**Background**

Builders of small presses, valve rigs and moulding machines want to replace hydraulic cylinders. A shop that machines parts to order will sell them, from its catalogue, a family of rod-style electric linear servo actuators in four sizes, A to D, without motors.

**Goals** (values in the order A, B, C, D)

- Peak thrust, push or pull: 7,562, 18,500, 34,999 and 58,001 N over a 152 mm stroke. The machine guides the load.
- Speed: at least 180 mm/s at 3,000 rpm.
- Life (L10): two million full strokes out and back at a third of peak thrust.
- Pressed into either end at peak thrust, no metal part yields.
- Dust and oil mist stay out, and greasing needs no dismantling.
- Longer strokes to order change few parts.

**Constraints**

- Customer's servo motors, with bolt circle, pilot and shaft in mm: A 90, 70, 19 x 35; B 100, 80, 19 x 40; C 130, 110, 24 x 50; D 145, 110, 28 x 55. Peak torque: 7, 20, 45 and 63 N m.
- Female rod threads: M10 x 1.25, M12 x 1.25, M20 x 1.5 and M33 x 2.
- Front mounting holes: M4 on 39 x 23 mm, M6 on 52 x 30, M8 on 76 x 50 and M12 on 89 x 50.
- Stock magnetic position switches need a dovetail slot 6.5 mm wide at the mouth, 10 mm at the foot and 3.5 mm deep.
- Length, retracted, from rod face to motor face: at most 500, 570, 670 and 730 mm. Width and height without motor: at most 100, 100, 130 and 165 mm.
- Mass: at most 4, 7.5, 16 and 30 kg.
- Volume: 400 of each size a year.
- Catalogue price: from €2,500 for A to €8,000 for D. Tooling for the whole family: at most €15,000.
- The shop cannot grind screw threads, and two fitters assemble everything by hand.

# The design

**What the duty asks of the drive**

Two million strokes out and back are 2,000,000 x 0.304 m = 608 km. The machine guides the load, so the actuator sees thrust along its axis and the torque that makes it. D is the hardest case for the screw: a third of its peak is 19.3 kN.

**Motor behind, not beside**

A motor beside the body, driving through a belt, would make the unit short. But its belt housing would have to span an 80 mm motor flange and the 52 mm head, 132 mm on A, where 100 mm is allowed. So motor, screw and rod share one line, and length becomes the thing to watch.

**The motor's torque sets the lead**

With an assumed efficiency of 0.8, torque is thrust x lead / (2π x 0.8). A lead of 4 mm on A and B and 5 mm on C and D takes 6.0, 14.7, 34.8 and 57.7 N m, just within the motors' 7, 20, 45 and 63. At 3,000 rpm it gives 200 and 250 mm/s. A 10 mm lead on D would need 115 N m, and so a reducer, for which only about 70 mm of length is left.

At 5 mm lead, 608 km is 122 million turns, so D needs a dynamic rating of 19.3 x ∛122 = 96 kN. A ball screw of this lead and diameter has small balls and reaches roughly a quarter of that. A planetary roller screw of 36 x 5 is rated at 107 kN. The family takes roller screws of 15 x 4, 20 x 4, 30 x 5 and 36 x 5, bought with their ends machined, since the shop cannot grind threads.

**Holding the screw against push and pull**

An opposed pair of bearings sits behind the screw. A uses 60° angular contact ball bearings, 17 x 40 x 12 mm, rated 16.6 kN; the duty needs 2.52 x ∛152 = 13.5 kN. B needs 33 kN, which ball bearings of 25 mm bore do not reach, so B to D have steep taper roller bearings.

A's screw has a 19 mm shoulder. Under a 17 mm bearing bore that leaves 1 mm a side, too little to seat a ring. A ground 42CrMo4 sleeve with a 25 mm collar carries the bearings instead. A 1:20 taper centres it on the screw, and the shoulder bears the push. A lock nut clamps through a spacer and the inner rings with about 10, 20, 37 and 61 kN, more than peak thrust on every size.

Push leaves the outer rings through the adapter flange and four long screws into the body. On D each screw carries 58.0 / 4 = 14.5 kN against a preload of 33 kN. On C, the tightest, it is 8.7 against 17 kN.

**Stopping the nut from turning**

A splined rod would stop the nut, but a wiper cannot seal on splines. The body therefore has a square bore, and four acetal pads on the nut carrier slide on its walls. They press at about 2 MPa on A and D at peak thrust. Shims under the pads take up the spread of an extruded bore. C and D share one pad.

The rod stays round: a 42CrMo4 tube, ground and blackened, running in two acetal sleeves. Its weakest section is the thread relief at the carrier. On D that is 49 mm outside and 43 mm inside, or 434 mm², so 58,001 / 434 = 134 MPa.

**The last millimetres**

There are 5 mm of overrun at each end of the stroke. A polyurethane bumper then meets the rod end on the way in, and an O-ring meets the head on the way out. After 2 mm of squeeze the nut's back lands on the bearing housing. At full extension the carrier lands on the head. The smallest contact is on A at full extension: about 80 mm², so 7,562 / 80 = 95 MPa on aluminium 6061.

**One die per size, the rest from bar**

The body is a long constant section with a square bore, four screw ports and four dovetail slots, so it is extruded in 6063. Four dies are the only shaped tooling. The other housings come to 20 different shapes; casting patterns for those would not fit €15,000, so they are milled from 6061 bar. Steel is out on mass: D's housings weigh an estimated 13 kg in aluminium, and in steel they alone would pass 30 kg.

Only body, tube and screw grow with the stroke.

**Meeting the customer's motor**

A jaw coupling with clamp hubs joins the shafts. On B to D a coupling housing and a separate motor plate enclose it, located by dowels. A has one motor block with a covered slot on top. The customer slides the motor in and tightens its hub through a plugged hole.

**Grease, switches and cables**

A nipple on the rod end feeds grease through a drilling into the tube, and on past flutes in the tip bushing to the screw. Old grease leaves through two plugged ports in the bearing housing. A wiper and a shaft seal close the two ends. Each pad carries a magnet for the switches in the body's slots. The actuator has no wiring of its own; the only cables are those of the motor and switches.

**Assembly and service**

1. Bearings go on the sleeve and into their housing, and the carrier onto the nut.
2. The housing goes on the screw. The lock nut is torqued while flats at the screw's front are still bare to hold it.
3. Tip parts and tube follow, then shims and pads to suit the gauged bore.
4. The drive slides into the body. A shim is fitted behind the bearings, and the flange is drawn down.
5. Head, rod end, coupling and motor housing close the unit.

All of this is bench work for two fitters. At 1,600 units a year, their hours per unit have to be worked out.

**Check against the brief**

- **Thrust:** not shown yet, since the sums rest on assumed friction; it is to be tested. The margins are thinnest on D: 57.7 of 63 N m at the motor, before seal and preload drag, and 61 against 58 kN at the lock nut. D's drive must prove an efficiency of 57.7 x 0.8 / 63 = 0.73. Friction scatter in the lock nut's thread could use up its margin, on B and C too, so its torque has to be proved.
- **Speed:** met, 200 and 250 mm/s against 180. Much faster strokes would need a steep ball screw and give up thrust.
- **Life:** met by calculation for screw and bearings; wear of the acetal pads and sleeves is to be tested. D is lowest, at (107 / 58)³ x 5 x 27 = 848 km against 608. Held at peak thrust all the time, D would last only 31 km.
- **End stops:** the carrier's landing holds a steady press, at 95 MPa against a yield of about 240. Under the screw heads it is open: D's preload alone presses 33,000 / 111 = 297 MPa into the 6061, so wider hard washers are needed, in wider and deeper counterbores. A crash at speed is to be tested.
- **Sealing and greasing:** greasing needs no dismantling, met. Sealing is to be tested, once the housing joints get the gasket or sealant that the model lacks.
- **Longer strokes:** met, three parts change. Buckling and whirling of the screw must be checked for each length.
- **Motor, rod and mounting interfaces:** met, all drawn to the brief's sizes. On A each M4 mounting screw carries 1.9 kN before the motor's weight, so a heavy motor wants a rear support.
- **Switches:** the slot fits, at 6.5, 10 and 3.5 mm. The magnet lies 2.6 mm below the slot floor on A but 8.1 mm on D, so switching is to be tested; D may need a larger magnet.
- **Length:** met, 444, 513, 605 and 660 mm against 500, 570, 670 and 730.
- **Width and height:** met, 90, 89, 114 and 148 mm against 100, 100, 130 and 165.
- **Mass:** to be weighed. The first estimates were 3.5, 6.5, 14 and 26 kg, but the parts as drawn add up to roughly 4, 7.5, 15 and 28 kg, which leaves A and B no margin: metal has to come off their housings.
- **Price and tooling:** not costed; dies and parts have to be priced before release. Bar stock, four dies and the shared pad serve them.

The screw can be driven backwards, so an upright unit needs a motor with a brake.

design.py (build123d, millimetres) builds the pieces and their assembly, and ends with product, the parts list, where each made piece names the folder of its shop programs. Its other words: bodies: what moves as one, the first standing still; joins: how the copies of a body hold; joints: a tree, each at 0 in the pose drawn; stops: copies that meet at the end of a range; couples: gears, screws, belts and cables; order: each copy with the way it comes from, and how far; show: about six seconds of the product at work; stands: false if it is held, hung or bolted down; mounted: what a wall, door or bench holds; part_of: the larger machine; yearly: how many are made in a year; spec: the ratings, loads, sizes and flows of such a product; tools: tool points with their payload; unit: two parts of one bought reducer or screw; tolerances: datums, sizes and fits that matter, by piece. Part 1 of 2:

FILE: design.py
"""Heavy-duty rod-style electric linear actuators in four frame sizes, A to D, as sold: in line, without motors.

A planetary roller screw in a pair of thrust bearings drives a nut, a carrier and a thrust tube out through the front head.
Housings and turned pieces are built along z, their front faces on z = 0; y is up. A station is a distance behind the head's front face.
"""

import math
from functools import cache

from build123d import *


STROKE = 152  # built to order, up to 610, 914, 1219 and 1524: body, tube and screw grow with it
OVERRUN = 5  # free travel from each end of the stroke to its buffer: a limit switch stops the rod from 250 mm/s in half of it
PARKED = 1  # the rod is delivered this far off the retracted buffer
TRAVEL = STROKE + 2 * OVERRUN  # from buffer to buffer
EDGE = 0.5  # broken edges and lead-ins
SPIGOT = 3  # length of the pilots that centre head and bearing housing on the body
SEAT_DEPTH = 3.5  # of the seats for them
REAM_STOCK, REAM_RUN_OUT = 0.2, 0.5  # the drill before a reamer: under its size, and past its depth
PILOT_PLAY = 0.04  # off the diameter of a pilot
RUNNING_PLAY = 0.08  # off the tube's diameter
PLASTIC_PRESS = 0.1  # on the diameter of the nose sleeves
SLEEVE_CLOSING = 0.15  # on the nose sleeves' bore, for what the press and warmth take from it
BEARING_PRESS = 0.01  # on the diameter of the taper sleeve, k5
DOWEL_TIGHT, DOWEL_FREE = -0.02, 0.03  # reamers for the dowels: in the coupling housing, and in what it meets
DOWEL_SLOT = 1  # one dowel of each pair lies in a radial slot that is this much longer, and only clocks the joint
REAMED_BAND = [0, 0.012]  # on the reamer's size
MAGNET_PRESS = 0.1  # off the diameter of their holes in the pads
MOTOR_PILOT_BAND = [0, 0.045]  # on the recess for the motor's j6 or h7 spigot: within H8

LAND_STEP = 1  # the body's faces lie this far below its corner lobes
SLOT_MOUTH, SLOT_FOOT, SLOT_LIP, SLOT_DEPTH = 6.5, 10, 1, 3.5  # dovetail for the series' position switch
NOTCH_W, NOTCH_L, NOTCH_R = 11, 8, 2  # where the switch bracket enters the slot
GROOVE_W, GROOVE_R = 12, 3.5  # the same entry in the head
BOSS_FILLET = 2  # inside the body
SLEEVE_LIP, SLEEVE_ROOM = 2, 1  # the nose sleeves lie between a lip and the wiper's case, with room to grow
SCREW_WAY, COLLAR_ROOM = 2, 2  # on the diameter, round the screw's shoulder and round the nut; ahead of the taper sleeve's collar
CLAMP_SPIGOT = 4  # of the adapter flange, on the bearings' outer rings
TAPER = 1 / 20  # of the screw's seat in its sleeve, on the diameter: it centres the screw, whose shoulder bears the thrust
DRIVE_UP = 0.1  # with its bearings on, the sleeve stands this far off that shoulder by hand; the lock nut draws it home
TAPER_CLOSING = 0.005  # the bearings' press takes this from the sleeve's bore, which is ground so much wider: bare, it just meets the shoulder
CUP_ANGLE, ROLLER_TAPER, ROLLERS = 28.8, 4, 14  # taper roller bearings of the steep series 313: raceway and half a roller, degrees
SEAL_LEAD_ANGLE = 20  # of the spacer's end, which the shaft seal's lip rides over, DIN 3760
CUP_DEPTH, SLEEVE_NOSE = 5, 4  # the spacer's cup, and the sleeve's end in it
LOCK_WASHER_T = 1  # DIN 988
PAD_PROUD, PAD_PLAY = 1, 0.05  # from the carrier's flats to the body; play a side
SHIM_T = 0.4  # leaves of 0.05 and 0.13, from none to 0.8, to suit the gauged bore of the body
PAD_R, PAD_RIM, PAD_RELIEF = 3.5, 2.5, 0.5  # corners; the carrier's rim ahead of the pocket; the sunk middle, which holds grease
POCKET_PLAY, SHIM_PLAY = 0.2, 0.5  # pads and shims lift out by hand; grease holds them until the body's wall keeps them in
MAGNET_D, MAGNET_T = 6, 2
BUSHING_PLAY, FLUTE_D, FLUTES = 0.4, 3, 4  # tip bushing in the tube, and its ways for the grease
BUMPER_SQUEEZE = 2  # then the roller nut's back meets the housing, which bears the full thrust
TIP_SUNK, TIP_END = BUMPER_SQUEEZE + 1, 1.5  # the screw's tip: below the bumper's rim, and beyond its circlip
NIPPLE_D, NIPPLE_L, NIPPLE_THREAD = 6, 5.5, 7  # DIN 71412 A, M6, and its tapped hole
NIPPLE_SPOT, NIPPLE_SINK = 8.4, 0.6  # its spot face
PURGE_D, PURGE_AT = 8, 12  # purge ports of the bearing housing, below and on the far side, behind the nut's room
NUT_SCREW_TURN = 45  # the set screw lies in a corner of the carrier, between two pads
FLANGE_TURN = 22  # of the screws in the round flange of A, degrees

NECK_D, NECK_FILLET, BLOCK_FLANGE_T, BLOCK_L, BLOCK_CHAMFER = 61, 2, 9, 47, 1  # motor block of A
COVER_SLOT_W, COVER_SLOT_L, COVER_SLOT_R, COVER_FLOOR = 19, 81, 6.5, 28  # the slot along its top
WINDOW_W, WINDOW_FROM, WINDOW_TO = 12, 14, 76  # over the coupling and the screw hub's clamp screw
COVER_T, COVER_PLAY, COVER_SCREW, COVER_SCREW_L, COVER_SCREW_AT = 1, 0.5, 3, 8, 5
CLAMP_W, CLAMP_L, CLAMP_T = 12, 15, 2
RELIEF_D, RELIEF_DEPTH, RELIEF_INSET = 16, 2, 3.5  # at the block's near top corner
BODY_PLATE_T = 13  # B only: joins the body to its wider bearing housing
RECESS_R = 5  # corners of the recess round the access plugs
CASE_PORT = (24.5, 17.5)  # C only: an inspection plug on top of the coupling housing, off the middle and behind its front

# ISO 4762: pitch, tap drill, clearance hole, head, counterbore, hexagon socket
CAP = {3: (0.5, 2.5, 3.4, 5.5, 6.5, 2.5), 4: (0.7, 3.3, 4.5, 7, 7.6, 3), 5: (0.8, 4.2, 5.5, 8.5, 9.2, 4), 6: (1, 5, 6.6, 10, 10.8, 5),
       8: (1.25, 6.8, 9, 13, 14, 6), 10: (1.5, 8.5, 11, 16, 17.5, 8), 12: (1.75, 10.2, 13.5, 18, 19.5, 10)}
SET_SCREW = {2.5: (0.45, 2.05, 1.3), 3: (0.5, 2.5, 1.5), 4: (0.7, 3.3, 2), 5: (0.8, 4.2, 2.5), 6: (1, 5, 3), 8: (1.25, 6.8, 4)}  # ISO 4026: pitch, tap drill, socket
PLUG = {8: (1, 8, 4), 10: (1, 8, 5), 18: (1.5, 10, 8)}  # DIN 906: pitch, length, hexagon socket
WASHER = {6: (6.4, 12, 1.6), 8: (8.4, 16, 1.6), 12: (13, 24, 2.5), 16: (17, 30, 3)}  # ISO 7089: bore, outside, thickness
# DIN 471: groove, thickness, width, lug, plier hole, gap
CIRCLIP = {6: (5.7, 0.7, 1.3, 2.7, 1.2, 1.5), 8: (7.6, 0.8, 1.5, 3.2, 1.2, 1.8), 12: (11.5, 1, 1.8, 3.3, 1.7, 3.3), 16: (15.2, 1, 2.2, 3.7, 1.7, 3.3)}
DOWEL_LEAD = {3: 0.5, 4: 0.63, 5: 0.8, 6: 1.2}  # ISO 8734
# DIN 6885, by shaft: width, height, depth in the shaft, depth in the hub
KEY = {10: (3, 3, 1.8, 1.4), 12: (4, 4, 2.5, 1.8), 17: (5, 5, 3, 2.3), 19: (6, 6, 3.5, 2.8), 24: (8, 7, 4, 3.3), 28: (8, 7, 4, 3.3), 32: (10, 8, 5, 3.3)}

SIZES = dict(  # A, B, C, D
    thrust=(7562, 18500, 34999, 58001),  # N, at peak: under 0.55 of the dynamic and 0.4 of the static ratings of screw and bearings
    kilograms=(3.5, 6.5, 14, 26),
    x=(0, 160, 340, 566),  # the units lie side by side, their front faces in line
    # front head
    head_w=(52, 66, 94, 116),
    head_r=(3, 4, 4, 12),
    head_l=(34, 47, 65, 88),
    groove_l=(34, 47, 20, 20),  # switch entries: right through on A and B
    port_pitch=(39, 52, 76, 89),  # the four screws at each end of the body
    port_screw=(5, 6, 8, 12),
    head_screw_l=(40, 55, 75, 100),
    mount_rise=(23, 30, 50, 50),  # mounting holes: port_pitch across, this high
    mount_screw=(4, 6, 8, 12),
    mount_dowel=(0, 0, 8, 12),  # above and below the rod
    wiper_d=(37, 40, 52, 65),
    wiper_w=(4, 4, 4, 5),
    wiper_sunk=(1.5, 0, 0, 2.5),  # below the head's face, so that its lip stays on the ground tube when the bumper is fully squeezed
    sleeve_d=(34, 36, 49, 62),
    # body
    body_w=(50, 64, 92, 114),
    body_r=(5, 6, 9, 13),
    body_dead=(87, 102, 133, 138),  # its length, less the stroke
    land_w=(28, 36, 60, 64),
    bore_w=(37, 49, 75, 92),  # square bore for the guide pads
    boss_d=(10, 12, 16, 22),  # round the screw ports
    body_screw_l=(75, 110, 130, 140),
    # bearing housing and adapter flange
    housing_w=(52, 82, 94, 116),
    housing_r=(3, 5, 6, 12),
    housing_l=(61, 77, 98, 108),
    housing_bore=(34, 52, 62, 86),  # ahead of the bearings' shoulder
    nut_room=(0, 0, 6, 16),  # the retracted nut reaches this far into the housing's pilot
    adapter_t=(10, 10, 17, 21),
    flange_pitch=(70, 69, 97, 126),  # bolt circle on A, square on the others
    flange_screw=(4, 6, 5, 10),
    flange_screw_l=(12, 120, 25, 40),
    # coupling housing and motor plate
    case_w=(84, 82, 108, 143),  # on A, the diameter of the round flanges
    case_r=(0, 5, 5, 9),
    case_l=(40, 70, 92, 102),  # on A, flange and neck
    case_bore=(44, 58, 80, 100),
    dowel=((3, 10), (4, 12), (5, 16), (6, 20)),
    plate_circle=(70, 69, 94, 128),  # dowels, and the motor plate's screws
    plate_screw=(0, 5, 6, 8),
    plate_screw_l=(0, 30, 30, 35),
    plate_w=(90, 89, 114, 148),
    plate_r=(5, 3, 3, 3),
    plate_t=(BLOCK_L, 28, 30, 33),
    recess=(None, (36, 15), (42, 19), None),  # round the access plugs: width, length
    access_plug=(10, 8, 10, 18),  # on A in the far side
    access_at=(25, 7, 10, 14),  # behind the front face of the motor plate or block
    # A takes the 80 mm servo frame (shaft 19 x 35, holes 6, as the Panasonic MSMF082), B IEC 60072 FF100 (19 x 40), C IEC 60072 FF130 (24 x 50),
    # and D the 130 mm servo frame (28 x 55, spigot 6 high, holes 9, as the Mitsubishi HG-JR503)
    motor_circle=(90, 100, 130, 145),
    motor_pilot=(70, 80, 110, 110),
    motor_pilot_depth=(3.5, 3.5, 4, 7),
    motor_screw=(5, 6, 8, 8),
    motor_screw_l=(20, 20, 25, 30),
    motor_screw_out=(1, 6, 8, 12),  # the screws stand off by the motor's flange; those of A are run in for delivery
    motor_shaft=(19, 19, 24, 28),
    # thrust tube and rod end
    tube_d=(30, 32, 45, 57),
    tube_out=(2.5, 3.5, 7, 1.5),  # ahead of the head, retracted
    tube_bore=(20, 22, 33, 43),
    tube_thread=((26, 1.5, 13), (28, 1.5, 16), (42, 1.5, 22), (52, 2, 24)),  # diameter, pitch, length
    shank_thread=((22, 1.5, 16), (24, 1.5, 20), (36, 1.5, 28), (48, 2, 34)),  # rod end in the tube
    rod_end_l=(10, 10, 11, 16),
    rod_flats=(26, 27, 38, 54),
    rod_thread=((10, 1.25, 14), (12, 1.25, 18), (20, 1.5, 24), (33, 2, 34)),  # for the customer's clevis, eye or stud
    grease_r=(7.5, 8.6, 12.8, 19.5),  # the drilling from the nipple back into the tube
    grease_plug=((2.5, 3), (2.5, 3), (3, 3), (4, 4)),  # the set screw that closes it at the face
    cushion=(2, 4, 5, 6),  # cord of the O-ring that ends the travel
    cushion_seat=((35, 1.5), (42, 3), (58, 4), (72, 4.5)),  # its recess in the head: squeezed a quarter, it lets the carrier meet the head
    cushion_bore=(29, 31, 43, 55),  # it is stretched over the tube
    # nut, carrier and screw
    carrier_d=(43, 59, 88, 102),
    pad=((22, 22), (32, 28), (46, 44), (46, 44)),  # width, length
    pad_land=(5, 7, 10, 10),  # along each side of a pad: these take the nut's torque, at under 2 MPa once run in
    pocket_depth=(2, 3, 3, 3),
    screw_d=(15, 20, 30, 36),
    lead=(4, 4, 5, 5),  # right hand, for top thrust: 200 and 250 mm/s at 3000 rpm; top speed takes a steep ball screw in its place
    screw_rating=((24, 42), (48, 80), (92, 178), (107, 200)),
    screw_shoulder=((19, 4), (26, 5), (34, 5), (44, 6)),  # in one piece with the screw: diameter, length
    screw_flats=((13, 10), (17, 12), (27, 14), (32, 16)),  # ahead of the nut's travel, to hold it against the lock nut: across, length
    nut_d=(34, 42, 62, 75),
    nut_l=(41, 55, 71, 82),
    nose_thread=((26, 1.5, 10), (35, 1.5, 12), (48, 1.5, 18), (60, 2, 20)),
    nut_screw=((4, 8), (6, 10), (8, 20), (8, 20)),  # locks the nut's nose in the carrier
    tip_d=(6, 8, 12, 16),
    bushing_l=(12, 14, 20, 25),
    bumper_l=(10, 12, 15, 18),
    # thrust bearings and coupling
    bearing_code=(7602017, 31305, 31306, 31309),  # on A 60 degree ball bearings, back to back; on the others taper rollers, face to face
    bearing=((17, 40, 12), (25, 62, 18.25), (30, 72, 20.75), (45, 100, 27.25)),
    ring_w=((12, 12), (17, 13), (19, 14), (25, 18)),  # inner ring, outer ring
    cup_bore=(None, 44.1, 51.8, 75.1),  # the small end of the outer raceway
    bearing_rating=((16.6, 20), (55, 115), (72, 150), (132, 285)),  # kN along the axis, dynamic and static, of one bearing
    collar=((25, 4), (34, 5), (40, 6), (57, 8)),  # of the taper sleeve: diameter, thickness
    bearing_shim_bore=(28, 50, 56, 80),
    # DIN 988 rings, gauged and made up at assembly so that the seated adapter flange presses the outer rings in by 0.02 to 0.05;
    # they also take up the taper roller bearings' oversize in width, ISO 492
    bearing_shim_t=(0.3, 1, 1, 1),
    seal=((25, 35, 7), (32, 47, 7), (40, 62, 7), (55, 80, 8)),
    seal_lead=(2.5, 2.8, 3.2, 3.7),  # off the diameter of the spacer's end, DIN 3760
    spacer_l=(10, 11, 12, 14),
    lock_thread=((12, 1), (15, 1), (20, 1), (30, 1.5)),
    lock_nut=((22, 8), (25, 8), (32, 10), (45, 12)),  # diameter, height
    lock_torque=(23, 55, 135, 330),  # N m: it clamps sleeve and inner rings with 10, 20, 37 and 61 kN, more than top thrust
    lock_washer_d=(18, 21, 28, 42),
    shaft_d=(10, 12, 17, 28),  # under the core of the lock nut, which passes over it
    key_l=(16, 25, 32, 32),
    coupling_d=(40, 55, 65, 80),
    hub_l=(25, 30, 35, 45),
    spider_t=(16, 18, 20, 24),
    hub_screw=((5, 12), (6, 16), (8, 20), (8, 25)),
    hub_screw_at=((14.5, 11), (21, 10.5), (24.5, 11), (29, 11)),  # off the axis, and from the hub's end
)


class Frame:
    """One column of SIZES, and the sizes and stations that follow from it."""

    def __init__(u, name):
        u.name, u.index = name, "ABCD".index(name)
        u.__dict__.update({key: row[u.index] for key, row in SIZES.items()})
        u.z = u.plate_w / 2  # each unit lies on its motor plate
        u.body_l = STROKE + u.body_dead
        u.seat_d = u.bore_w + 1
        u.slot_floor = u.body_w / 2 - LAND_STEP - SLOT_DEPTH
        u.sleeve_floor = u.head_l + SPIGOT - u.cushion_seat[1] - SLEEVE_LIP
        u.wiper_floor = u.wiper_sunk + u.wiper_w
        u.sleeve_l = math.floor(u.sleeve_floor - u.wiper_floor - SLEEVE_ROOM) / 2
        u.bearing_seat_l = CLAMP_SPIGOT + u.bearing_shim_t + 2 * u.bearing[2]
        u.ring_inset = u.bearing[2] - u.ring_w[0]  # of an inner ring's outer face, behind that of the outer ring
        u.collar_room_l = u.bearing_seat_l + u.collar[1] + COLLAR_ROOM
        u.screw_way = u.screw_shoulder[0] + SCREW_WAY
        u.nut_way = u.nut_d + SCREW_WAY
        u.purge_at = PURGE_AT + u.nut_room
        u.seal_seat_l = u.seal[2] + 1
        u.seal_lead_l = u.seal_lead / 2 / math.tan(math.radians(SEAL_LEAD_ANGLE))
        u.taper_l = u.collar[1] + 2 * u.ring_w[0] + SLEEVE_NOSE
        u.taper_small = u.lock_thread[0] + 0.3
        u.taper_large = u.taper_small + TAPER * u.taper_l
        u.carrier_flats = u.bore_w - 2 * PAD_PROUD
        u.pad_t = u.pocket_depth + PAD_PROUD - SHIM_T - PAD_PLAY
        u.pocket = (u.pad[0] + POCKET_PLAY, u.pad[1] + POCKET_PLAY)
        u.pad_at = PAD_RIM + u.pocket[1] / 2
        u.shim = (u.pad[0] - SHIM_PLAY, u.pad[1] - SHIM_PLAY)
        u.bumper_cup = (WASHER[u.tip_d][1] + 1, TIP_SUNK + TIP_END + CIRCLIP[u.tip_d][1] + WASHER[u.tip_d][2])
        u.grease_d = SET_SCREW[u.grease_plug[0]][1]
        u.grease_thread = u.grease_plug[1] + 2 * SET_SCREW[u.grease_plug[0]][0]
        u.nipple_seat = u.tube_d / 2 - NIPPLE_SINK
        u.plug_seat = (u.case_w if u.recess else u.plate_w) / 2
        # stations of the front faces
        u.s_body = u.head_l
        u.s_body_end = u.s_body + u.body_l
        u.s_housing = u.s_body_end + (BODY_PLATE_T if name == "B" else 0)
        u.s_adapter = u.s_housing + u.housing_l
        u.s_case = u.s_adapter + u.adapter_t
        u.s_plate = u.s_case + u.case_l
        u.s_motor = u.s_plate + u.plate_t
        u.s_carrier = u.head_l + SPIGOT - u.cushion_seat[1] + u.cushion + TRAVEL - PARKED
        u.s_nut = u.s_housing - SPIGOT + u.nut_room - BUMPER_SQUEEZE - PARKED - u.nut_l
        u.carrier_l = u.s_nut - u.s_carrier
        u.nut_screw_at = u.carrier_l - u.nose_thread[2] / 2
        u.s_rod_end = -u.tube_out - u.rod_end_l
        u.s_bumper = u.shank_thread[2] - u.tube_out + PARKED
        u.s_bushing = u.s_bumper + u.bumper_l
        u.s_tip = u.s_bumper + TIP_SUNK
        u.s_bearing = u.s_adapter - u.bearing_seat_l
        u.s_bearing_end = u.s_bearing + 2 * u.bearing[2]
        u.s_taper = u.s_bearing + u.ring_inset - u.collar[1]
        u.s_spacer = u.s_bearing_end - u.ring_inset
        u.s_seal = u.s_adapter - CLAMP_SPIGOT + u.seal_seat_l
        u.s_lock_nut = u.s_spacer + u.spacer_l + LOCK_WASHER_T
        u.s_coupling_end = u.s_plate + u.access_at + u.hub_screw_at[1]  # the motor hub's clamp screw lies under its plug
        u.s_spider = u.s_coupling_end - u.hub_l - u.spider_t
        u.s_hub = u.s_spider - u.hub_l
        u.s_key = u.s_hub + u.hub_l / 2
        u.tube_l = u.tube_out + u.s_carrier + u.tube_thread[2]
        # hole patterns
        u.ports = corners(u.port_pitch)
        u.mounts = corners(u.port_pitch, u.mount_rise)
        u.flange_holes = on_circle(u.flange_pitch, range(FLANGE_TURN, 360, 90)) if name == "A" else corners(u.flange_pitch)
        u.plate_holes = on_circle(u.plate_circle, (30, 150, 210, 330))
        u.dowel_holes = u.dowel_slot, u.dowel_hole = on_circle(u.plate_circle, (0, 180))
        u.motor_holes = on_circle(u.motor_circle, range(45, 360, 90))
        u.mount_dowels = on_circle(u.port_pitch, (90, 270))
        u.access_holes = [(-u.hub_screw_at[0], u.access_at), (0, u.access_at)]  # over the motor hub's clamp screw, and over its middle
        # how far the screws' heads lie in, and the depths of their threads
        u.flange_sink = sink(u.flange_screw) if name in "AC" else 0
        u.s_flange_screw = u.s_body_end if name == "B" else u.s_adapter + u.flange_sink
        u.s_body_screw = u.s_case - sink(u.port_screw)
        u.plate_sink = u.motor_pilot_depth + sink(u.plate_screw)
        u.port_thread = tap_depth(u.port_screw, max(u.head_screw_l + sink(u.port_screw) - u.head_l, u.body_screw_l + u.s_body_end - u.s_body_screw))
        u.flange_thread = tap_depth(u.flange_screw, u.s_flange_screw + u.flange_screw_l - u.s_case)
        u.plate_thread = u.plate_screw and tap_depth(u.plate_screw, u.plate_screw_l + u.plate_sink - u.plate_t)
        u.motor_thread = tap_depth(u.motor_screw, u.motor_screw_l - u.motor_screw_out)
        u.mount_thread = 2 * u.mount_screw
        u.dowel_depth = u.dowel[1] / 2 + 0.5
        u.adapter_hole = u.adapter_t + 1 if name == "A" else u.dowel_depth  # the round flange's dowel hole goes through


def corners(across, high=None):
    return [(x * across / 2, y * (high or across) / 2) for x, y in ((1, 1), (-1, 1), (-1, -1), (1, -1))]


def on_circle(d, angles):
    return [(d / 2 * math.cos(math.radians(a)), d / 2 * math.sin(math.radians(a))) for a in angles]


def sink(screw):
    """Depth of the counterbore for a cap screw."""
    return screw + 0.5


def tap_depth(screw, engaged):
    return math.ceil(engaged + 2 * CAP[screw][0])


def drill_depth(pitch, thread):
    return thread + 3 * pitch


def relief(thread):
    """Diameter and width of the groove that ends a male thread."""
    return thread[0] - 1.5 * thread[1], 2 * thread[1]


UNITS = A, B, C, D = [Frame(name) for name in "ABCD"]
DOWN = (Align.CENTER, Align.CENTER, Align.MAX)
UP = (Align.CENTER, Align.CENTER, Align.MIN)


# Features that many pieces share

def rear(length):
    return Plane((0, 0, -length), x_dir=(1, 0, 0), z_dir=(0, 0, -1))


def top(height):
    """A face that looks up: x across, y back from the piece's front."""
    return Plane((0, height, 0), x_dir=(1, 0, 0), z_dir=(0, 1, 0))


def half_section(points):
    """Half the section of a turned piece, from (diameter, distance behind the front face)."""
    with BuildSketch(Plane.XZ) as section:
        Polygon(*[(d / 2, -s) for d, s in points], align=None)
    return section.sketch


def block(width, radius, length):
    """A square block, or with no radius a disc, with both end edges broken."""
    with BuildPart(mode=Mode.PRIVATE) as blank:
        with BuildSketch():
            RectangleRounded(width, width, radius) if radius else Circle(width / 2)
        extrude(amount=-length)
        ends = blank.edges().group_by(Axis.Z)
        chamfer(ends[0] + ends[-1], EDGE)
    add(blank.part)


def pilot(d, length):
    """A spigot with a lead-in, on the current locations."""
    Cylinder((d - PILOT_PLAY) / 2, length - EDGE, align=UP)
    with Locations((0, 0, length - EDGE)):
        Cone((d - PILOT_PLAY) / 2, (d - PILOT_PLAY) / 2 - EDGE, EDGE, align=UP)


def bore(d, depth):
    Cylinder(d / 2, depth, align=DOWN, mode=Mode.SUBTRACT)


def seat(d, depth):
    """A bore with a lead-in."""
    bore(d, depth)
    Cone(d / 2, d / 2 + EDGE, EDGE, align=DOWN, mode=Mode.SUBTRACT)


def tapped(screw, thread):
    bore(screw, thread)
    bore(CAP[screw][1], drill_depth(CAP[screw][0], thread))


def reamed(d, depth, fit=0):
    bore(d + fit, depth)
    bore(d - REAM_STOCK, depth + REAM_RUN_OUT)


def dowel_seats(u, face, depth):
    """On that face, a reamed hole of that depth for one dowel and a slot for the other."""
    width = u.dowel[0] + DOWEL_FREE
    with Locations(face), Locations(u.dowel_hole):
        reamed(u.dowel[0], depth, DOWEL_FREE)
    with BuildSketch(face, mode=Mode.PRIVATE) as slot:
        with Locations(u.dowel_slot):
            SlotOverall(width + DOWEL_SLOT, width)
    extrude(face * slot.sketch_local, amount=-u.dowel_depth, mode=Mode.SUBTRACT)


def counterbored(screw, length, depth):
    bore(CAP[screw][2], length)
    if depth:
        bore(CAP[screw][4], depth)


def plug_port(plug, depth):
    pitch, length, _ = PLUG[plug]
    bore(plug, length + 2 * pitch)
    bore(plug - pitch, depth)


def switch_entries(u, width, radius, start, length):
    """Four open channels down to the floor of the switch slots."""
    with BuildSketch(Plane.XY.offset(-start), mode=Mode.PRIVATE) as channels:
        with PolarLocations(u.slot_floor + width / 2, 4):
            RectangleRounded(width, width, radius)
    extrude(channels.sketch, amount=-length, mode=Mode.SUBTRACT)


# The housing

def make_front_head(u):
    with BuildPart() as head:
        block(u.head_w, u.head_r, u.head_l)
        with Locations(rear(u.head_l)):
            pilot(u.seat_d, SPIGOT)
        bore(u.tube_d + 1, u.head_l + SPIGOT)
        seat(u.wiper_d, u.wiper_floor)
        bore(u.sleeve_d, u.sleeve_floor)
        with Locations(rear(u.head_l + SPIGOT)):
            bore(*u.cushion_seat)
        with Locations(u.ports):
            counterbored(u.port_screw, u.head_l, sink(u.port_screw))
        with Locations(u.mounts):  # for a front flange or feet
            tapped(u.mount_screw, u.mount_thread)
        if u.mount_dowel:
            with Locations(u.mount_dowels):
                reamed(u.mount_dowel, u.mount_dowel)
        switch_entries(u, GROOVE_W, GROOVE_R, u.head_l - u.groove_l, u.groove_l)
    return head.part


def body_section(u):
    land, lip = u.body_w / 2 - LAND_STEP, u.body_w / 2 - LAND_STEP - SLOT_LIP
    side = [(u.slot_floor, SLOT_FOOT / 2), (lip, SLOT_MOUTH / 2), (land, SLOT_MOUTH / 2), (land, u.land_w / 2), (u.body_w, u.land_w / 2)]
    with BuildSketch() as room:
        Rectangle(u.bore_w, u.bore_w)
        with Locations(u.ports):
            Circle(u.boss_d / 2, mode=Mode.SUBTRACT)
        fillet(room.vertices(), BOSS_FILLET)
    with BuildSketch() as section:
        RectangleRounded(u.body_w, u.body_w, u.body_r)
        with PolarLocations(0, 4):  # a sunk land with a dovetail slot in each face
            Polygon(*side, *[(x, -y) for x, y in reversed(side)], align=None, mode=Mode.SUBTRACT)
        add(room.sketch, mode=Mode.SUBTRACT)
        with Locations(u.ports):
            Circle(CAP[u.port_screw][1] / 2, mode=Mode.SUBTRACT)
    return section.sketch


def make_body(u):
    with BuildPart() as body:
        extrude(body_section(u), amount=-u.body_l)
        with Locations(Plane.XY, rear(u.body_l)):
            seat(u.seat_d, SEAT_DEPTH)
            with Locations(u.ports):
                bore(u.port_screw, u.port_thread)
        switch_entries(u, NOTCH_W, NOTCH_R, 0, NOTCH_L)
    return body.part


def make_body_plate(u=B):
    with BuildPart() as plate:
        block(u.housing_w, u.housing_r, BODY_PLATE_T)
        pilot(u.seat_d, SPIGOT)
        with Locations(rear(BODY_PLATE_T)):
            bore(u.nut_way, BODY_PLATE_T + SPIGOT)
            seat(u.seat_d, SEAT_DEPTH)
        for screw, holes in housing_screws(u):
            with Locations(holes):
                counterbored(screw, BODY_PLATE_T, 0)
    return plate.part


def housing_screws(u):
    """The screws that pass through the bearing housing: size and places of each set."""
    return [(u.port_screw, u.ports)] + [(u.flange_screw, u.flange_holes)] * (u is B)


def purge_ports(u):
    return [Rot(0, 0, turn) * top(u.housing_w / 2).location * Pos(0, u.purge_at) for turn in (180, 270)]


def make_bearing_housing(u):
    with BuildPart() as housing:
        block(u.housing_w, u.housing_r, u.housing_l)
        pilot(u.seat_d, SPIGOT)
        if u.nut_room:
            with Locations((0, 0, SPIGOT)):
                bore(u.nut_way, u.nut_room)
        with Locations(rear(u.housing_l)):
            bore(u.screw_way, u.housing_l + SPIGOT)
            bore(u.housing_bore, u.collar_room_l)
            seat(u.bearing[1], u.bearing_seat_l)
        for screw, holes in housing_screws(u):
            with Locations(holes):
                counterbored(screw, u.housing_l, 0)
        with Locations(purge_ports(u)):
            plug_port(PURGE_D, u.housing_w / 2)
    return housing.part


def make_adapter_flange(u):
    with BuildPart() as flange:
        block(u.case_w, u.case_r, u.adapter_t)
        pilot(u.bearing[1], CLAMP_SPIGOT)
        with Locations((0, 0, CLAMP_SPIGOT)):
            bore(u.seal[0] + 3, u.adapter_t + CLAMP_SPIGOT)
            seat(u.seal[1], u.seal_seat_l)
        with Locations(u.flange_holes):
            counterbored(u.flange_screw, u.adapter_t, u.flange_sink)
        with Locations(rear(u.adapter_t)), Locations(u.ports):
            counterbored(u.port_screw, u.adapter_t, sink(u.port_screw))
        dowel_seats(u, rear(u.adapter_t), u.adapter_hole)
    return flange.part


def make_coupling_housing(u):
    with BuildPart() as case:
        block(u.case_w, u.case_r, u.case_l)
        with Locations(Plane.XY, rear(u.case_l)):
            seat(u.case_bore, u.case_l)
            with Locations(u.dowel_holes):
                reamed(u.dowel[0], u.dowel_depth, DOWEL_TIGHT)
        with Locations(u.flange_holes):
            tapped(u.flange_screw, u.flange_thread)
        with Locations(rear(u.case_l)), Locations(u.plate_holes):
            tapped(u.plate_screw, u.plate_thread)
        if u is C:
            with Locations(top(u.case_w / 2)), Locations(CASE_PORT):
                plug_port(u.access_plug, u.case_w / 2)
    return case.part


def motor_face(u):
    seat(u.motor_pilot, u.motor_pilot_depth)
    with Locations(u.motor_holes):
        tapped(u.motor_screw, u.motor_thread)


def make_motor_plate(u):
    with BuildPart() as plate:
        block(u.plate_w, u.plate_r, u.plate_t)
        bore(u.case_bore, u.plate_t)
        dowel_seats(u, Plane.XY, u.dowel_depth)
        with Locations(rear(u.plate_t)):
            motor_face(u)
            with Locations(u.plate_holes):
                counterbored(u.plate_screw, u.plate_t, u.plate_sink)
        if u.recess:
            with BuildSketch(top(u.plug_seat)):
                with Locations((-u.hub_screw_at[0] / 2, 0)):
                    RectangleRounded(u.recess[0], 2 * u.recess[1], RECESS_R)
            extrude(amount=u.plate_w, mode=Mode.SUBTRACT)
        with Locations(top(u.plug_seat)), Locations(u.access_holes):
            plug_port(u.access_plug, u.plug_seat)
    return plate.part


def relief_place(u=A):
    return RELIEF_INSET - u.plate_w / 2, u.case_l + RELIEF_INSET


def side_port(u=A):
    """The plug in the far side of the motor block, in line with the motor hub's clamp screw."""
    return Rot(0, 0, 270) * top(u.plate_w / 2).location * Pos(-u.hub_screw_at[0], u.case_l + u.access_at)


def make_motor_block(u=A):
    length = u.case_l + BLOCK_L
    with BuildPart() as mount:
        with BuildSketch(Plane.XY.offset(-u.case_l)):
            RectangleRounded(u.plate_w, u.plate_w, u.plate_r)
        extrude(amount=-BLOCK_L)
        ends = mount.edges().group_by(Axis.Z)
        chamfer(ends[0] + ends[-1], BLOCK_CHAMFER)
        Cylinder(NECK_D / 2, u.case_l, align=DOWN)
        block(u.case_w, 0, BLOCK_FLANGE_T)
        fillet([e for e in mount.edges().filter_by(GeomType.CIRCLE) if abs(e.radius - NECK_D / 2) < 0.01], NECK_FILLET)
        seat(u.case_bore, length)
        with Locations(u.flange_holes):
            bore(u.flange_screw, BLOCK_FLANGE_T)
        with Locations(u.dowel_holes):
            reamed(u.dowel[0], u.dowel_depth, DOWEL_TIGHT)
        with Locations(rear(length)):
            motor_face(u)
        with BuildSketch(top(COVER_FLOOR)):
            RectangleRounded(COVER_SLOT_W, 2 * COVER_SLOT_L, COVER_SLOT_R)
        extrude(amount=u.plate_w, mode=Mode.SUBTRACT)
        with BuildSketch(top(COVER_FLOOR)):
            with Locations((0, (WINDOW_FROM + WINDOW_TO) / 2)):
                SlotOverall(WINDOW_TO - WINDOW_FROM, WINDOW_W, rotation=90)
        extrude(amount=-COVER_FLOOR, mode=Mode.SUBTRACT)
        with Locations(top(COVER_FLOOR)), Locations((0, COVER_SCREW_AT)):
            bore(COVER_SCREW, COVER_FLOOR)
        with Locations(top(u.plate_w / 2)), Locations(relief_place()):
            bore(RELIEF_D, RELIEF_DEPTH)
        with Locations(side_port()):
            plug_port(u.access_plug, u.plate_w / 2)
    return mount.part


def cover_outline():
    """Width, length, corner radius, and the middle's distance from the screw."""
    return COVER_SLOT_W - 2 * COVER_PLAY, COVER_SLOT_L - 2 * COVER_PLAY, COVER_SLOT_R - COVER_PLAY, COVER_SLOT_L / 2 - COVER_SCREW_AT


def clamp_outline():
    return CLAMP_W, CLAMP_L, CLAMP_T, CLAMP_L / 2 + COVER_PLAY - COVER_SCREW_AT


def strip(outline, thickness):
    """A flat piece with its screw hole at the origin."""
    width, length, radius, middle = outline
    with BuildPart() as flat:
        with BuildSketch():
            with Locations((0, middle)):
                RectangleRounded(width, length, radius)
            Circle(CAP[COVER_SCREW][2] / 2, mode=Mode.SUBTRACT)
        extrude(amount=thickness)
    return flat.part


def make_access_cover():
    return strip(cover_outline(), COVER_T)


def make_cover_clamp():
    return strip(clamp_outline(), CLAMP_T)


# The rod

def make_thrust_tube(u):
    d, (male, pitch, male_l), (female, female_pitch, female_l) = u.tube_d - RUNNING_PLAY, u.tube_thread, u.shank_thread
    shoulder, (neck, neck_l), core = u.tube_l - male_l, relief(u.tube_thread), female - female_pitch
    with BuildPart() as tube:
        revolve(half_section([
            (female, 0), (d - 2 * EDGE, 0), (d, EDGE), (d, shoulder), (neck, shoulder), (neck, shoulder + neck_l), (male, shoulder + neck_l),
            (male, u.tube_l - pitch), (male - 2 * pitch, u.tube_l), (u.tube_bore + 2 * EDGE, u.tube_l), (u.tube_bore, u.tube_l - EDGE),
            (u.tube_bore, female_l + 5 * female_pitch), (core, female_l + 5 * female_pitch), (core, female_l + 2 * female_pitch), (female, female_l + 2 * female_pitch)]), axis=Axis.Z)
    return tube.part


def rod_bore(u):
    """Tap drill of the rod end's thread, and its depth."""
    d, pitch, depth = u.rod_thread
    return round(d - pitch + 0.01, 1), drill_depth(pitch, depth)


def nipple_hole(u):
    """Depth of the drilling under the nipple, which meets the grease way."""
    return max(NIPPLE_THREAD + 1.5 * CAP[NIPPLE_D][0], u.nipple_seat - u.grease_r + u.grease_d / 2)


def make_rod_end(u):
    (d, _, depth), (male, pitch, male_l), (neck, neck_l), (core, core_l) = u.rod_thread, u.shank_thread, relief(u.shank_thread), rod_bore(u)
    length = u.rod_end_l + male_l
    with BuildPart() as end:
        revolve(half_section([
            (0, core_l), (core, core_l), (core, depth), (d, depth), (d, 0), (u.tube_d - 2 * EDGE, 0), (u.tube_d, EDGE), (u.tube_d, u.rod_end_l),
            (neck, u.rod_end_l), (neck, u.rod_end_l + neck_l), (male, u.rod_end_l + neck_l), (male, length - pitch), (male - 2 * pitch, length), (0, length)]), axis=Axis.Z)
        with BuildSketch():  # spanner flats
            with GridLocations(u.rod_flats + u.tube_d, 0, 2, 1):
                Rectangle(u.tube_d, u.tube_d)
        extrude(amount=-u.rod_end_l, mode=Mode.SUBTRACT)
        with Locations((0, u.grease_r)):  # the grease way, plugged at the face
            bore(u.grease_d, length)
            bore(u.grease_plug[0], u.grease_thread)
        with Locations(top(u.tube_d / 2)), Locations((0, u.rod_end_l / 2)):
            bore(NIPPLE_SPOT, NIPPLE_SINK)
            bore(NIPPLE_D, NIPPLE_SINK + NIPPLE_THREAD)
            bore(CAP[NIPPLE_D][1], NIPPLE_SINK + nipple_hole(u))
    return end.part


def pad_places(u):
    """The floors of the carrier's four pockets."""
    return [Rot(0, 0, turn) * top(u.carrier_flats / 2 - u.pocket_depth).location * Pos(0, u.pad_at) for turn in range(0, 360, 90)]


def carrier_groove(u):
    """The run-out between the carrier's two threads: diameter, from, to."""
    return u.nose_thread[0] + 0.5, u.tube_thread[2], u.carrier_l - u.nose_thread[2]


def nut_screw_place(u, radius):
    return Rot(0, 0, -NUT_SCREW_TURN) * top(radius).location * Pos(0, u.nut_screw_at)


def make_nut_carrier(u):
    """Tube and roller nut are screwed in against their shoulders with strong thread lock; a set screw holds the nut's torque too."""
    groove, start, end = carrier_groove(u)
    with BuildPart() as carrier:
        revolve(half_section([
            (u.tube_thread[0], 0), (u.carrier_d - 2 * EDGE, 0), (u.carrier_d, EDGE), (u.carrier_d, u.carrier_l - EDGE), (u.carrier_d - 2 * EDGE, u.carrier_l),
            (u.nose_thread[0], u.carrier_l), (u.nose_thread[0], end), (groove, end), (groove, start), (u.tube_thread[0], start)]), axis=Axis.Z)
        Box(u.carrier_flats, u.carrier_flats, u.carrier_l, align=DOWN, mode=Mode.INTERSECT)
        with BuildSketch(*pad_places(u)):
            RectangleRounded(*u.pocket, PAD_R)
        extrude(amount=u.pocket_depth, mode=Mode.SUBTRACT)
        with Locations(nut_screw_place(u, u.carrier_d / 2)):
            bore(u.nut_screw[0], u.carrier_d / 2)
    return carrier.part


def ring_section(inside, outside, length, edge=EDGE):
    return [(inside, 0), (outside - 2 * edge, 0), (outside, edge), (outside, length - edge), (outside - 2 * edge, length), (inside, length)]


@cache
def make_guide_pad(u):
    """Its underside on z = 0; it slides along y, on the lands at its sides."""
    width, length = u.pad
    with BuildPart() as pad:
        with BuildSketch():
            RectangleRounded(width, length, PAD_R)
        extrude(amount=u.pad_t)
        chamfer(pad.edges().group_by(Axis.Z)[-1], EDGE)
        with Locations((0, 0, u.pad_t)):
            Box(width - 2 * u.pad_land, length, PAD_RELIEF, align=DOWN, mode=Mode.SUBTRACT)
            bore(MAGNET_D - MAGNET_PRESS, u.pad_t)
    return pad.part


@cache
def make_nose_sleeve(u):
    with BuildPart() as sleeve:
        revolve(half_section(ring_section(u.tube_d + SLEEVE_CLOSING, u.sleeve_d + PLASTIC_PRESS, u.sleeve_l)), axis=Axis.Z)
    return sleeve.part


# The screw

def make_tip_bushing(u):
    with BuildPart() as bushing:
        revolve(half_section(ring_section(u.tip_d, u.tube_bore - BUSHING_PLAY, u.bushing_l)), axis=Axis.Z)
        with PolarLocations(u.tube_bore / 2, FLUTES):
            bore(FLUTE_D, u.bushing_l)
    return bushing.part


def bumper_d(u):
    return u.tube_bore - 2


def make_bumper(u):
    with BuildPart() as bumper:
        revolve(half_section(ring_section(u.tip_d, bumper_d(u), u.bumper_l)), axis=Axis.Z)
        bore(*u.bumper_cup)  # washer and circlip lie below the rim that the rod end meets
    return bumper.part


def make_taper_sleeve(u):
    """Its bore is drawn as fitted. The bearings' seat and their shoulder are ground together."""
    d, (collar, collar_t) = u.bearing[0] + BEARING_PRESS, u.collar
    with BuildPart() as sleeve:
        revolve(half_section([
            (u.taper_large - TAPER * EDGE, EDGE), (u.taper_large + 2 * EDGE, 0), (collar - 2 * EDGE, 0), (collar, EDGE), (collar, collar_t), (d, collar_t),
            (d, u.taper_l - EDGE), (d - 2 * EDGE, u.taper_l), (u.taper_small, u.taper_l)]), axis=Axis.Z)
    return sleeve.part


def spacer_bores(u):
    """The cup that slides over the taper sleeve, and the hole for the lock nut's thread."""
    return u.bearing[0] + PILOT_PLAY, u.lock_thread[0] + 0.5


def make_bearing_spacer(u):
    """The shaft seal rides over its coned rear end, and runs on its outside."""
    (cup, hole), d = spacer_bores(u), u.seal[0]
    with BuildPart() as spacer:
        revolve(half_section([(hole, 0), (d - 2 * EDGE, 0), (d, EDGE), (d, u.spacer_l - u.seal_lead_l), (d - u.seal_lead, u.spacer_l), (hole, u.spacer_l)]), axis=Axis.Z)
        seat(cup, CUP_DEPTH)
    return spacer.part


# Bought parts

def make_roller_screw(u):
    """Hardened and ground, with its ends machined to order. Origin at the tip. Its fine five-start thread is drawn plain"""
    (groove, ring_t), (shoulder, shoulder_l), (flats, flats_l) = CIRCLIP[u.tip_d][:2], u.screw_shoulder, u.screw_flats
    start, taper, lock, tight = u.s_bushing + u.bushing_l - u.s_tip, u.s_taper - u.s_tip, u.lock_thread[0], TAPER * DRIVE_UP
    shaft, end, tip = u.s_lock_nut + u.lock_nut[1] + 2 - u.s_tip, u.s_spider - u.s_tip, u.tip_d - PILOT_PLAY
    width, _, deep, _ = KEY[u.shaft_d]
    with BuildPart() as screw:
        revolve(half_section([
            (0, 0), (tip - 2 * EDGE, 0), (tip, EDGE), (tip, TIP_END - 0.1), (groove, TIP_END - 0.1), (groove, TIP_END + ring_t), (tip, TIP_END + ring_t), (tip, start),
            (u.screw_d - 2, start), (u.screw_d, start + 1), (u.screw_d, taper - shoulder_l), (shoulder, taper - shoulder_l), (shoulder, taper),
            (u.taper_large + tight, taper), (u.taper_small + tight, taper + u.taper_l), (lock, taper + u.taper_l), (lock, shaft - EDGE), (lock - 2 * EDGE, shaft),
            (u.shaft_d, shaft), (u.shaft_d, end - EDGE), (u.shaft_d - 2 * EDGE, end), (0, end)]), axis=Axis.Z)
        with Locations((0, 0, -start)), GridLocations(flats + u.screw_d, 0, 2, 1):
            Box(u.screw_d, u.screw_d, flats_l, align=DOWN, mode=Mode.SUBTRACT)
        with BuildSketch(top(u.shaft_d / 2 - deep)):
            with Locations((0, u.s_key - u.s_tip)):
                SlotOverall(u.key_l, width, rotation=90)
        extrude(amount=deep, mode=Mode.SUBTRACT)
    return screw.part


def make_roller_nut(u):
    """With a threaded nose, and open to the grease at both ends. Origin at its shoulder. Rollers, ring gears and carrier rings are not drawn"""
    (nose, pitch, nose_l), hole, recess = u.nose_thread, u.screw_d + 0.4, round(5 * u.screw_d / 3)
    with BuildPart() as nut:
        revolve(half_section([
            (hole, -nose_l), (nose - pitch, -nose_l), (nose, pitch / 2 - nose_l), (nose, 0), (u.nut_d, 0), (u.nut_d, u.nut_l - 1), (u.nut_d - 2, u.nut_l),
            (recess, u.nut_l), (recess, u.nut_l - 2), (hole, u.nut_l - 2)]), axis=Axis.Z)
        with Locations((0, 0, -u.nut_l)), GridLocations(2 * u.nut_d - 2, 0, 2, 1):  # spanner flats
            Box(u.nut_d, u.nut_d, u.nut_l / 4, align=UP, mode=Mode.SUBTRACT)
    return nut.part


def ball_track(u):
    """Radius of a bearing's ball circle, and the balls' diameter."""
    inside, outside, _ = u.bearing
    return (inside + outside) / 4, round((outside - inside) / 4)


@cache
def make_ball_outer_ring(u):
    (_, outside, width), (track, ball) = u.bearing, ball_track(u)
    with BuildPart() as ring:
        revolve(half_section([  # the high shoulder is at the back
            (2 * track + 0.9 * ball, 0), (outside - 2 * EDGE, 0), (outside, EDGE), (outside, width - EDGE), (outside - 2 * EDGE, width),
            (2 * track + 0.3 * ball, width), (2 * track + 0.3 * ball, width / 2), (2 * track + 0.9 * ball, width / 2)]), axis=Axis.Z)
        with Locations((0, 0, -width / 2)):
            Torus(track, ball / 2 + 0.03, mode=Mode.SUBTRACT)
    return ring.part


@cache
def make_ball_inner_ring(u):
    (inside, _, width), (track, ball) = u.bearing, ball_track(u)
    with BuildPart() as ring:
        revolve(half_section([
            (inside + 2 * EDGE, 0), (2 * track - 0.5 * ball, 0), (2 * track - 0.5 * ball, width), (inside + 2 * EDGE, width), (inside, width - EDGE), (inside, EDGE)]), axis=Axis.Z)
        with Locations((0, 0, -width / 2)), PolarLocations(track, int(5 * track / ball)):
            Sphere(ball / 2, rotation=(0, 90, 0))
    return ring.part


@cache
def make_roller_cup(u):
    """Its thick back on z = 0."""
    outside, width, small = u.bearing[1], u.ring_w[1], u.cup_bore + RUNNING_PLAY
    with BuildPart() as ring:
        revolve(half_section([
            (small, 0), (outside - 2 * EDGE, 0), (outside, EDGE), (outside, width - EDGE), (outside - 2 * EDGE, width),
            (small + 2 * width * math.tan(math.radians(CUP_ANGLE)), width)]), axis=Axis.Z)
    return ring.part


@cache
def make_roller_cone(u):
    """The inner ring with its rollers, as it lies in its cup; rollers and raceways meet at one apex. The cage is not drawn"""
    (inside, _, width), cup, half = u.bearing, math.radians(CUP_ANGLE), math.radians(ROLLER_TAPER)
    apex, race = u.cup_bore / 2 / math.tan(cup), cup - 2 * half
    near, far = (apex + 1) / math.cos(cup), (apex + u.ring_w[1] - 1) / math.cos(cup)  # of the rollers' ends from the apex
    (small, front), (large, back) = [(2 * s * math.sin(race) + 0.1, s * math.cos(race) - apex) for s in (near, far)]
    with BuildPart() as ring:
        revolve(half_section([
            (inside + 2 * EDGE, u.ring_inset), (u.collar[0] + 1, u.ring_inset), (u.collar[0] + 1, front - 1), (small, front - 1), (small, front), (large, back),
            (large, back + EDGE), (u.cup_bore, back + EDGE), (u.cup_bore, width), (inside + 2 * EDGE, width), (inside, width - EDGE), (inside, u.ring_inset + EDGE)]), axis=Axis.Z)
        with PolarLocations(0, ROLLERS), Locations(Pos(0, 0, apex) * Rot(0, ROLLER_TAPER - CUP_ANGLE, 0) * Pos(0, 0, -near * math.cos(half))):
            Cone(far * math.sin(half), near * math.sin(half), (far - near) * math.cos(half), align=DOWN)
    return ring.part


def make_shaft_seal(u):
    """DIN 3760 A: the air side on z = 0, the open side with the spring toward the bearings."""
    shaft, outside, w = u.seal
    r, h = shaft / 2, (outside - shaft) / 2
    ring = [(0.93, 0), (1, 0.1), (1, 0.9), (0.93, 1), (0.76, 1), (0.72, 0.95), (0.72, 0.28)]
    lip = [(0.3, 0.28), (0.25, 0.42), (0.3, 0.56), (0.3, 0.76), (0.36, 0.8), (0.36, 0.88), (0.3, 0.95), (0.23, 0.95), (0, 0.72), (0.205, 0.28), (0.22, 0)]
    with BuildPart() as seal:
        with BuildSketch(Plane.XZ):
            with BuildLine():
                Polyline(*[(r + a * h, b * w) for a, b in ring], *[(r + a * w, b * w) for a, b in lip], close=True)
            make_face()
            with Locations((r + 0.34 * w, 0.66 * w)):
                Circle(0.07 * w)  # the garter spring
        revolve(axis=Axis.Z)
    return seal.part


def make_wiper(u):
    """Polyurethane in a steel case, lip outward; it also keeps the nose sleeves in. Drawn as fitted, in one material"""
    rod = u.tube_d - RUNNING_PLAY
    with BuildPart() as wiper:
        revolve(half_section([
            (rod, 0), (rod + 2, 0), (rod + 3.5, 1.5), (u.wiper_d - 2, 1.5), (u.wiper_d - 2, 0.3), (u.wiper_d, 0.3), (u.wiper_d, u.wiper_w), (rod + 1.5, u.wiper_w), (rod, 1)]), axis=Axis.Z)
    return wiper.part


def make_cushion_ring(u):
    with BuildPart() as ring:
        Torus((u.cushion_bore + u.cushion) / 2, u.cushion / 2)
    return ring.part


@cache
def make_washer(inside, outside, thickness):
    with BuildPart() as washer:
        Cylinder(outside / 2, thickness, align=UP)
        Hole(inside / 2)
    return washer.part


@cache
def make_pad_shim(u):
    """The pack of leaves, drawn as one"""
    with BuildPart() as shim:
        with BuildSketch():
            RectangleRounded(*u.shim, PAD_R)
        extrude(amount=SHIM_T)
    return shim.part


def make_circlip(u):
    groove, thickness, width, lug, hole, gap = CIRCLIP[u.tip_d]
    inner, across = groove / 2, gap / 2 + hole
    with BuildPart() as ring:
        with BuildSketch() as flat:
            with Locations((0, 0.2 * width)):
                Circle(inner + 0.8 * width)
            with Locations((-across, -0.6 * inner), (across, -0.6 * inner)):
                Rectangle(2 * hole, inner + lug, align=(Align.CENTER, Align.MAX))
            Circle(inner + lug, mode=Mode.INTERSECT)
            Circle(inner, mode=Mode.SUBTRACT)
            Rectangle(gap, inner + 2 * lug, align=(Align.CENTER, Align.MAX), mode=Mode.SUBTRACT)
            fillet(flat.vertices(), 0.15 * width)
            down = math.sqrt((inner + lug - hole) ** 2 - across**2)
            with Locations((-across, -down), (across, -down)):
                Circle(hole / 2, mode=Mode.SUBTRACT)
        extrude(amount=thickness)
    return ring.part


def make_lock_nut(u):
    with BuildPart() as nut:
        revolve(half_section(ring_section(u.lock_thread[0], *u.lock_nut)), axis=Axis.Z)
        with PolarLocations(u.lock_nut[0] / 2, 4):  # for a hook spanner
            Box(4, 4, u.lock_nut[1], align=DOWN, mode=Mode.SUBTRACT)
    return nut.part


def make_key(u):
    width, height = KEY[u.shaft_d][:2]
    with BuildPart() as key:
        with BuildSketch():
            SlotOverall(u.key_l, width)
        extrude(amount=height)
        ends = key.edges().group_by(Axis.Z)
        chamfer(ends[0] + ends[-1], 0.3 if width > 4 else 0.2)
    return key.part


def sectors(inside, outside, angles, spread):
    """Jaws of a hub, or legs of the spider."""
    with BuildSketch() as jaws:
        for a in angles:
            Polygon((0, 0), *on_circle(2 * outside, (a - spread / 2, a + spread / 2)), align=None)
        Circle(outside / 2, mode=Mode.INTERSECT)
        Circle(inside / 2, mode=Mode.SUBTRACT)
    return jaws.sketch


def hub_screw_place(u):
    return top(u.hub_screw[0] / 2).location * Pos(u.hub_screw_at)


def make_coupling_hub(u, shaft):
    """Slit clamp hub with a keyway; its jaws point back."""
    (screw, screw_l), (width, _, _, deep), clamp_l = u.hub_screw, KEY[shaft], 2 * u.hub_screw_at[1] - 3
    with BuildPart() as hub:
        revolve(half_section(ring_section(shaft, u.coupling_d, u.hub_l)), axis=Axis.Z)
        extrude(Pos(0, 0, -u.hub_l) * sectors(0.6 * u.coupling_d, u.coupling_d - 1, (0, 120, 240), 30), amount=2 - u.spider_t)
        Box(width, shaft / 2 + deep, u.hub_l, align=(Align.CENTER, Align.MIN, Align.MAX), mode=Mode.SUBTRACT)
        Box(u.coupling_d, 1.5, clamp_l, align=(Align.MIN, Align.CENTER, Align.MAX), mode=Mode.SUBTRACT)
        with Locations((width, 0, -clamp_l)):
            Box(u.coupling_d, u.coupling_d, 1.5, align=(Align.MIN, Align.CENTER, Align.MAX), mode=Mode.SUBTRACT)
        with Locations(hub_screw_place(u)):
            Cylinder(CAP[screw][4] / 2, u.coupling_d, align=UP, mode=Mode.SUBTRACT)
            bore(CAP[screw][2], screw / 2)
            bore(screw, u.coupling_d)
    return hub.part

def make_spider(u):
    with BuildPart() as spider:
        extrude(sectors(0.54 * u.coupling_d, u.coupling_d - 1, range(30, 360, 60), 30), amount=-u.spider_t)
        Cylinder(0.29 * u.coupling_d, u.spider_t, align=DOWN)
        bore(0.5 * u.coupling_d, u.spider_t)  # a long motor shaft may reach into it
    return spider.part


def hex_socket(across, depth, level):
    with BuildSketch(Plane.XY.offset(level), mode=Mode.PRIVATE) as socket:
        RegularPolygon(across / 2, 6, major_radius=False)
    extrude(socket.sketch, amount=-depth, mode=Mode.SUBTRACT)


@cache
def make_cap_screw(d, length):
    head, socket = CAP[d][3], CAP[d][5]
    with BuildPart() as screw:
        revolve(half_section([(0, -d), (0.9 * head, -d), (head, -0.9 * d), (head, 0), (d, 0), (d, length - EDGE), (d - 2 * EDGE, length), (0, length)]), axis=Axis.Z)
        hex_socket(socket, 0.55 * d, d)
    return screw.part


@cache
def make_plug(d):
    """Its thread tapers 1 in 16 and seals with thread sealant; drawn parallel"""
    _, length, socket = PLUG[d]
    with BuildPart() as plug:
        revolve(half_section(ring_section(0, d, length)), axis=Axis.Z)
        hex_socket(socket, length / 2, 0)
    return plug.part


@cache
def make_dowel(d, length):
    lead = DOWEL_LEAD[d]
    with BuildPart() as pin:
        with Locations((0, 0, lead)):
            Cylinder(d / 2, length - lead, align=UP)
        fillet(pin.edges().sort_by(Axis.Z)[-1], 0.08 * d)
        Cone(d / 2 - lead * math.tan(math.radians(15)), d / 2, lead, align=UP)
    return pin.part


@cache
def make_magnet():
    with BuildPart() as magnet:
        Cylinder(MAGNET_D / 2, MAGNET_T, align=UP)
        chamfer(magnet.edges().filter_by(GeomType.CIRCLE), 0.15)
    return magnet.part


@cache
def make_set_screw(d, length):
    pitch, _, socket = SET_SCREW[d]
    lead = 0.6 * pitch
    with BuildPart() as screw:
        revolve(half_section([(0, 0), (d, 0), (d, length - lead), (d - 2 * lead, length), (0, length)]), axis=Axis.Z)
        hex_socket(socket, 0.4 * d, 0)
    return screw.part


@cache
def make_grease_nipple():
    """DIN 71412 A: the hexagon's underside on z = 0."""
    head = [(0, -10.5), (3.2, -10.5), (6.5, -7.9), (6.5, -6.8), (4.9, -5.8), (4.9, -4.4), (NIPPLE_D, -3)]
    with BuildPart() as nipple:
        revolve(half_section([*head, (NIPPLE_D, NIPPLE_L - 0.6), (NIPPLE_D - 1.2, NIPPLE_L), (0, NIPPLE_L)]), axis=Axis.Z)
        with BuildSketch():
            RegularPolygon(3.5, 6, major_radius=False, rotation=30)
        extrude(amount=3)
        with Locations((0, 0, 10.5)):
            bore(2, 0.5)
        with Locations((0, 0, 9.6)):
            Sphere(0.9)  # the ball that closes it
        with Locations((0, 0, 3)):
            bore(2.5, NIPPLE_L + 3)
    return nipple.part


# Places in the product: the rods point to -y

BACKWARD = Rot(0, 180, 0)


def at(u, station, turn=Location()):
    return Location((u.x, station, u.z), (90, 0, 0)) * turn


def around(u, station, points, turn=Location()):
    return [at(u, station, Pos(point) * turn) for point in points]


def sleeves(u):
    return [at(u, u.sleeve_floor - k * u.sleeve_l) * make_nose_sleeve(u) for k in (2, 1)]


def bearing_pair(u, ring):
    """Two that face opposite ways: one takes the push, the other the pull."""
    return [at(u, u.s_bearing) * ring(u), at(u, u.s_bearing_end, BACKWARD) * ring(u)]


def on_pads(u, height, part):
    return [at(u, u.s_carrier, place * Pos(0, 0, height)) * part for place in pad_places(u)]


def pads(u, size):
    return on_pads(u, SHIM_T, make_guide_pad(size))


def shims(u, size):
    return on_pads(u, 0, make_pad_shim(size))


def head_screws(u):
    return [place * make_cap_screw(u.port_screw, u.head_screw_l) for place in around(u, sink(u.port_screw), u.ports)]


def body_screws(u):
    return [place * make_cap_screw(u.port_screw, u.body_screw_l) for place in around(u, u.s_body_screw, u.ports, BACKWARD)]


def flange_screws(u):
    return [place * make_cap_screw(u.flange_screw, u.flange_screw_l) for place in around(u, u.s_flange_screw, u.flange_holes)]


def plate_screws(u):
    return [place * make_cap_screw(u.plate_screw, u.plate_screw_l) for place in around(u, u.s_motor - u.plate_sink, u.plate_holes, BACKWARD)]


def motor_screws(u):
    return [place * make_cap_screw(u.motor_screw, u.motor_screw_l) for place in around(u, u.s_motor + u.motor_screw_out, u.motor_holes, BACKWARD)]


def hub_screws(u):
    return [hub * hub_screw_place(u) * make_cap_screw(*u.hub_screw) for hub in (at(u, u.s_hub), at(u, u.s_coupling_end, BACKWARD))]


def dowels(u):
    joints = [u.s_case] if u is A else [u.s_case, u.s_plate]
    return [place * make_dowel(*u.dowel) for s in joints for place in around(u, s + u.dowel[1] / 2, u.dowel_holes)]


def access_plugs(u):
    places = [at(u, u.s_plate, top(u.plug_seat).location * Pos(point)) for point in u.access_holes]
    places += [at(u, u.s_case, top(u.case_w / 2).location * Pos(CASE_PORT))] * (u is C)
    return [place * make_plug(u.access_plug) for place in places]


def on_cover(height):
    return at(A, A.s_case + COVER_SCREW_AT, top(COVER_FLOOR + height).location)


def tip_washer(u):
    return at(u, u.s_bumper + u.bumper_cup[1]) * make_washer(*WASHER[u.tip_d])


def tip_circlip(u):
    return at(u, u.s_tip + TIP_END + CIRCLIP[u.tip_d][1]) * make_circlip(u)


def bearing_shim(u):
    return at(u, u.s_bearing_end + u.bearing_shim_t) * make_washer(u.bearing_shim_bore, u.bearing[1] - 0.1, u.bearing_shim_t)


def lock_washer(u):
    return at(u, u.s_lock_nut) * make_washer(u.lock_thread[0] + 0.06, u.lock_washer_d, LOCK_WASHER_T)


def key(u):
    return at(u, u.s_key, top(u.shaft_d / 2 - KEY[u.shaft_d][2]).location * Rot(0, 0, 90)) * make_key(u)


def grease_plug(u):
    return at(u, u.s_rod_end, Pos(0, u.grease_r)) * make_set_screw(*u.grease_plug)


def nut_screw(u):
    return at(u, u.s_carrier, nut_screw_place(u, u.nose_thread[0] / 2 + u.nut_screw[1])) * make_set_screw(*u.nut_screw)


if __name__ == "__main__":
    assembly = Compound(children=[
        at(A, 0) * make_front_head(A),  # Front head A-1
        at(A, A.wiper_sunk) * make_wiper(A),  # Wiper A-1
        *sleeves(A),  # Nose sleeve A
        *head_screws(A),  # Head screw A
        at(A, A.s_body) * make_body(A),  # Body A-1
        *body_screws(A),  # Body screw A
        at(A, A.s_housing) * make_bearing_housing(A),  # Bearing housing A-1
        *bearing_pair(A, make_ball_outer_ring),  # Thrust bearing outer ring A
        *bearing_pair(A, make_ball_inner_ring),  # Thrust bearing inner ring A
        bearing_shim(A),  # Bearing shim A-1
        at(A, A.s_adapter) * make_adapter_flange(A),  # Adapter flange A-1
        at(A, A.s_seal) * make_shaft_seal(A),  # Shaft seal A-1
        *flange_screws(A),  # Flange screw A
        *dowels(A),  # Dowel A
        at(A, A.s_case) * make_motor_block(),  # Motor block A-1
        on_cover(0) * make_access_cover(),  # Access cover A-1
        on_cover(COVER_T) * make_cover_clamp(),  # Cover clamp A-1
        on_cover(COVER_T + CLAMP_T) * make_cap_screw(COVER_SCREW, COVER_SCREW_L),  # Cover screw A-1
        at(A, A.s_case, side_port()) * make_plug(A.access_plug),  # Access plug A-1
        *motor_screws(A),  # Motor screw A
        at(A, A.s_tip) * make_roller_screw(A),  # Roller screw A-1
        at(A, A.s_bushing) * make_tip_bushing(A),  # Tip bushing A-1
        at(A, A.s_bumper) * make_bumper(A),  # Bumper A-1
        tip_washer(A),  # Tip washer A-1
        tip_circlip(A),  # Tip circlip A-1
        at(A, A.s_taper) * make_taper_sleeve(A),  # Taper sleeve A-1
        at(A, A.s_spacer) * make_bearing_spacer(A),  # Bearing spacer A-1
        lock_washer(A),  # Lock washer A-1
        at(A, A.s_lock_nut) * make_lock_nut(A),  # Lock nut A-1
        key(A),  # Key A-1
        at(A, A.s_hub) * make_coupling_hub(A, A.shaft_d),  # Screw hub A-1
        at(A, A.s_spider) * make_spider(A),  # Spider A-1
        at(A, A.s_coupling_end, BACKWARD) * make_coupling_hub(A, A.motor_shaft),  # Motor hub A-1
        *hub_screws(A),  # Hub screw A
        at(A, A.s_nut) * make_roller_nut(A),  # Roller nut A-1
        at(A, A.s_carrier) * make_nut_carrier(A),  # Nut carrier A-1
        nut_screw(A),  # Nut set screw A-1
        *shims(A, A),  # Pad shim A
        *pads(A, A),  # Guide pad A
        at(A, -A.tube_out) * make_thrust_tube(A),  # Thrust tube A-1
        at(A, A.s_carrier - A.cushion / 2) * make_cushion_ring(A),  # Cushion ring A-1
        at(A, A.s_rod_end) * make_rod_end(A),  # Rod end A-1
        grease_plug(A),  # Grease plug A-1
        at(B, 0) * make_front_head(B),  # Front head B-1
        at(B, B.wiper_sunk) * make_wiper(B),  # Wiper B-1
        *sleeves(B),  # Nose sleeve B
        *head_screws(B),  # Head screw B
        at(B, B.s_body) * make_body(B),  # Body B-1
        *body_screws(B),  # Body screw B
        at(B, B.s_body_end) * make_body_plate(),  # Body plate B-1
        at(B, B.s_housing) * make_bearing_housing(B),  # Bearing housing B-1
        *bearing_pair(B, make_roller_cup),  # Thrust bearing outer ring B
        *bearing_pair(B, make_roller_cone),  # Thrust bearing inner ring B
        bearing_shim(B),  # Bearing shim B-1
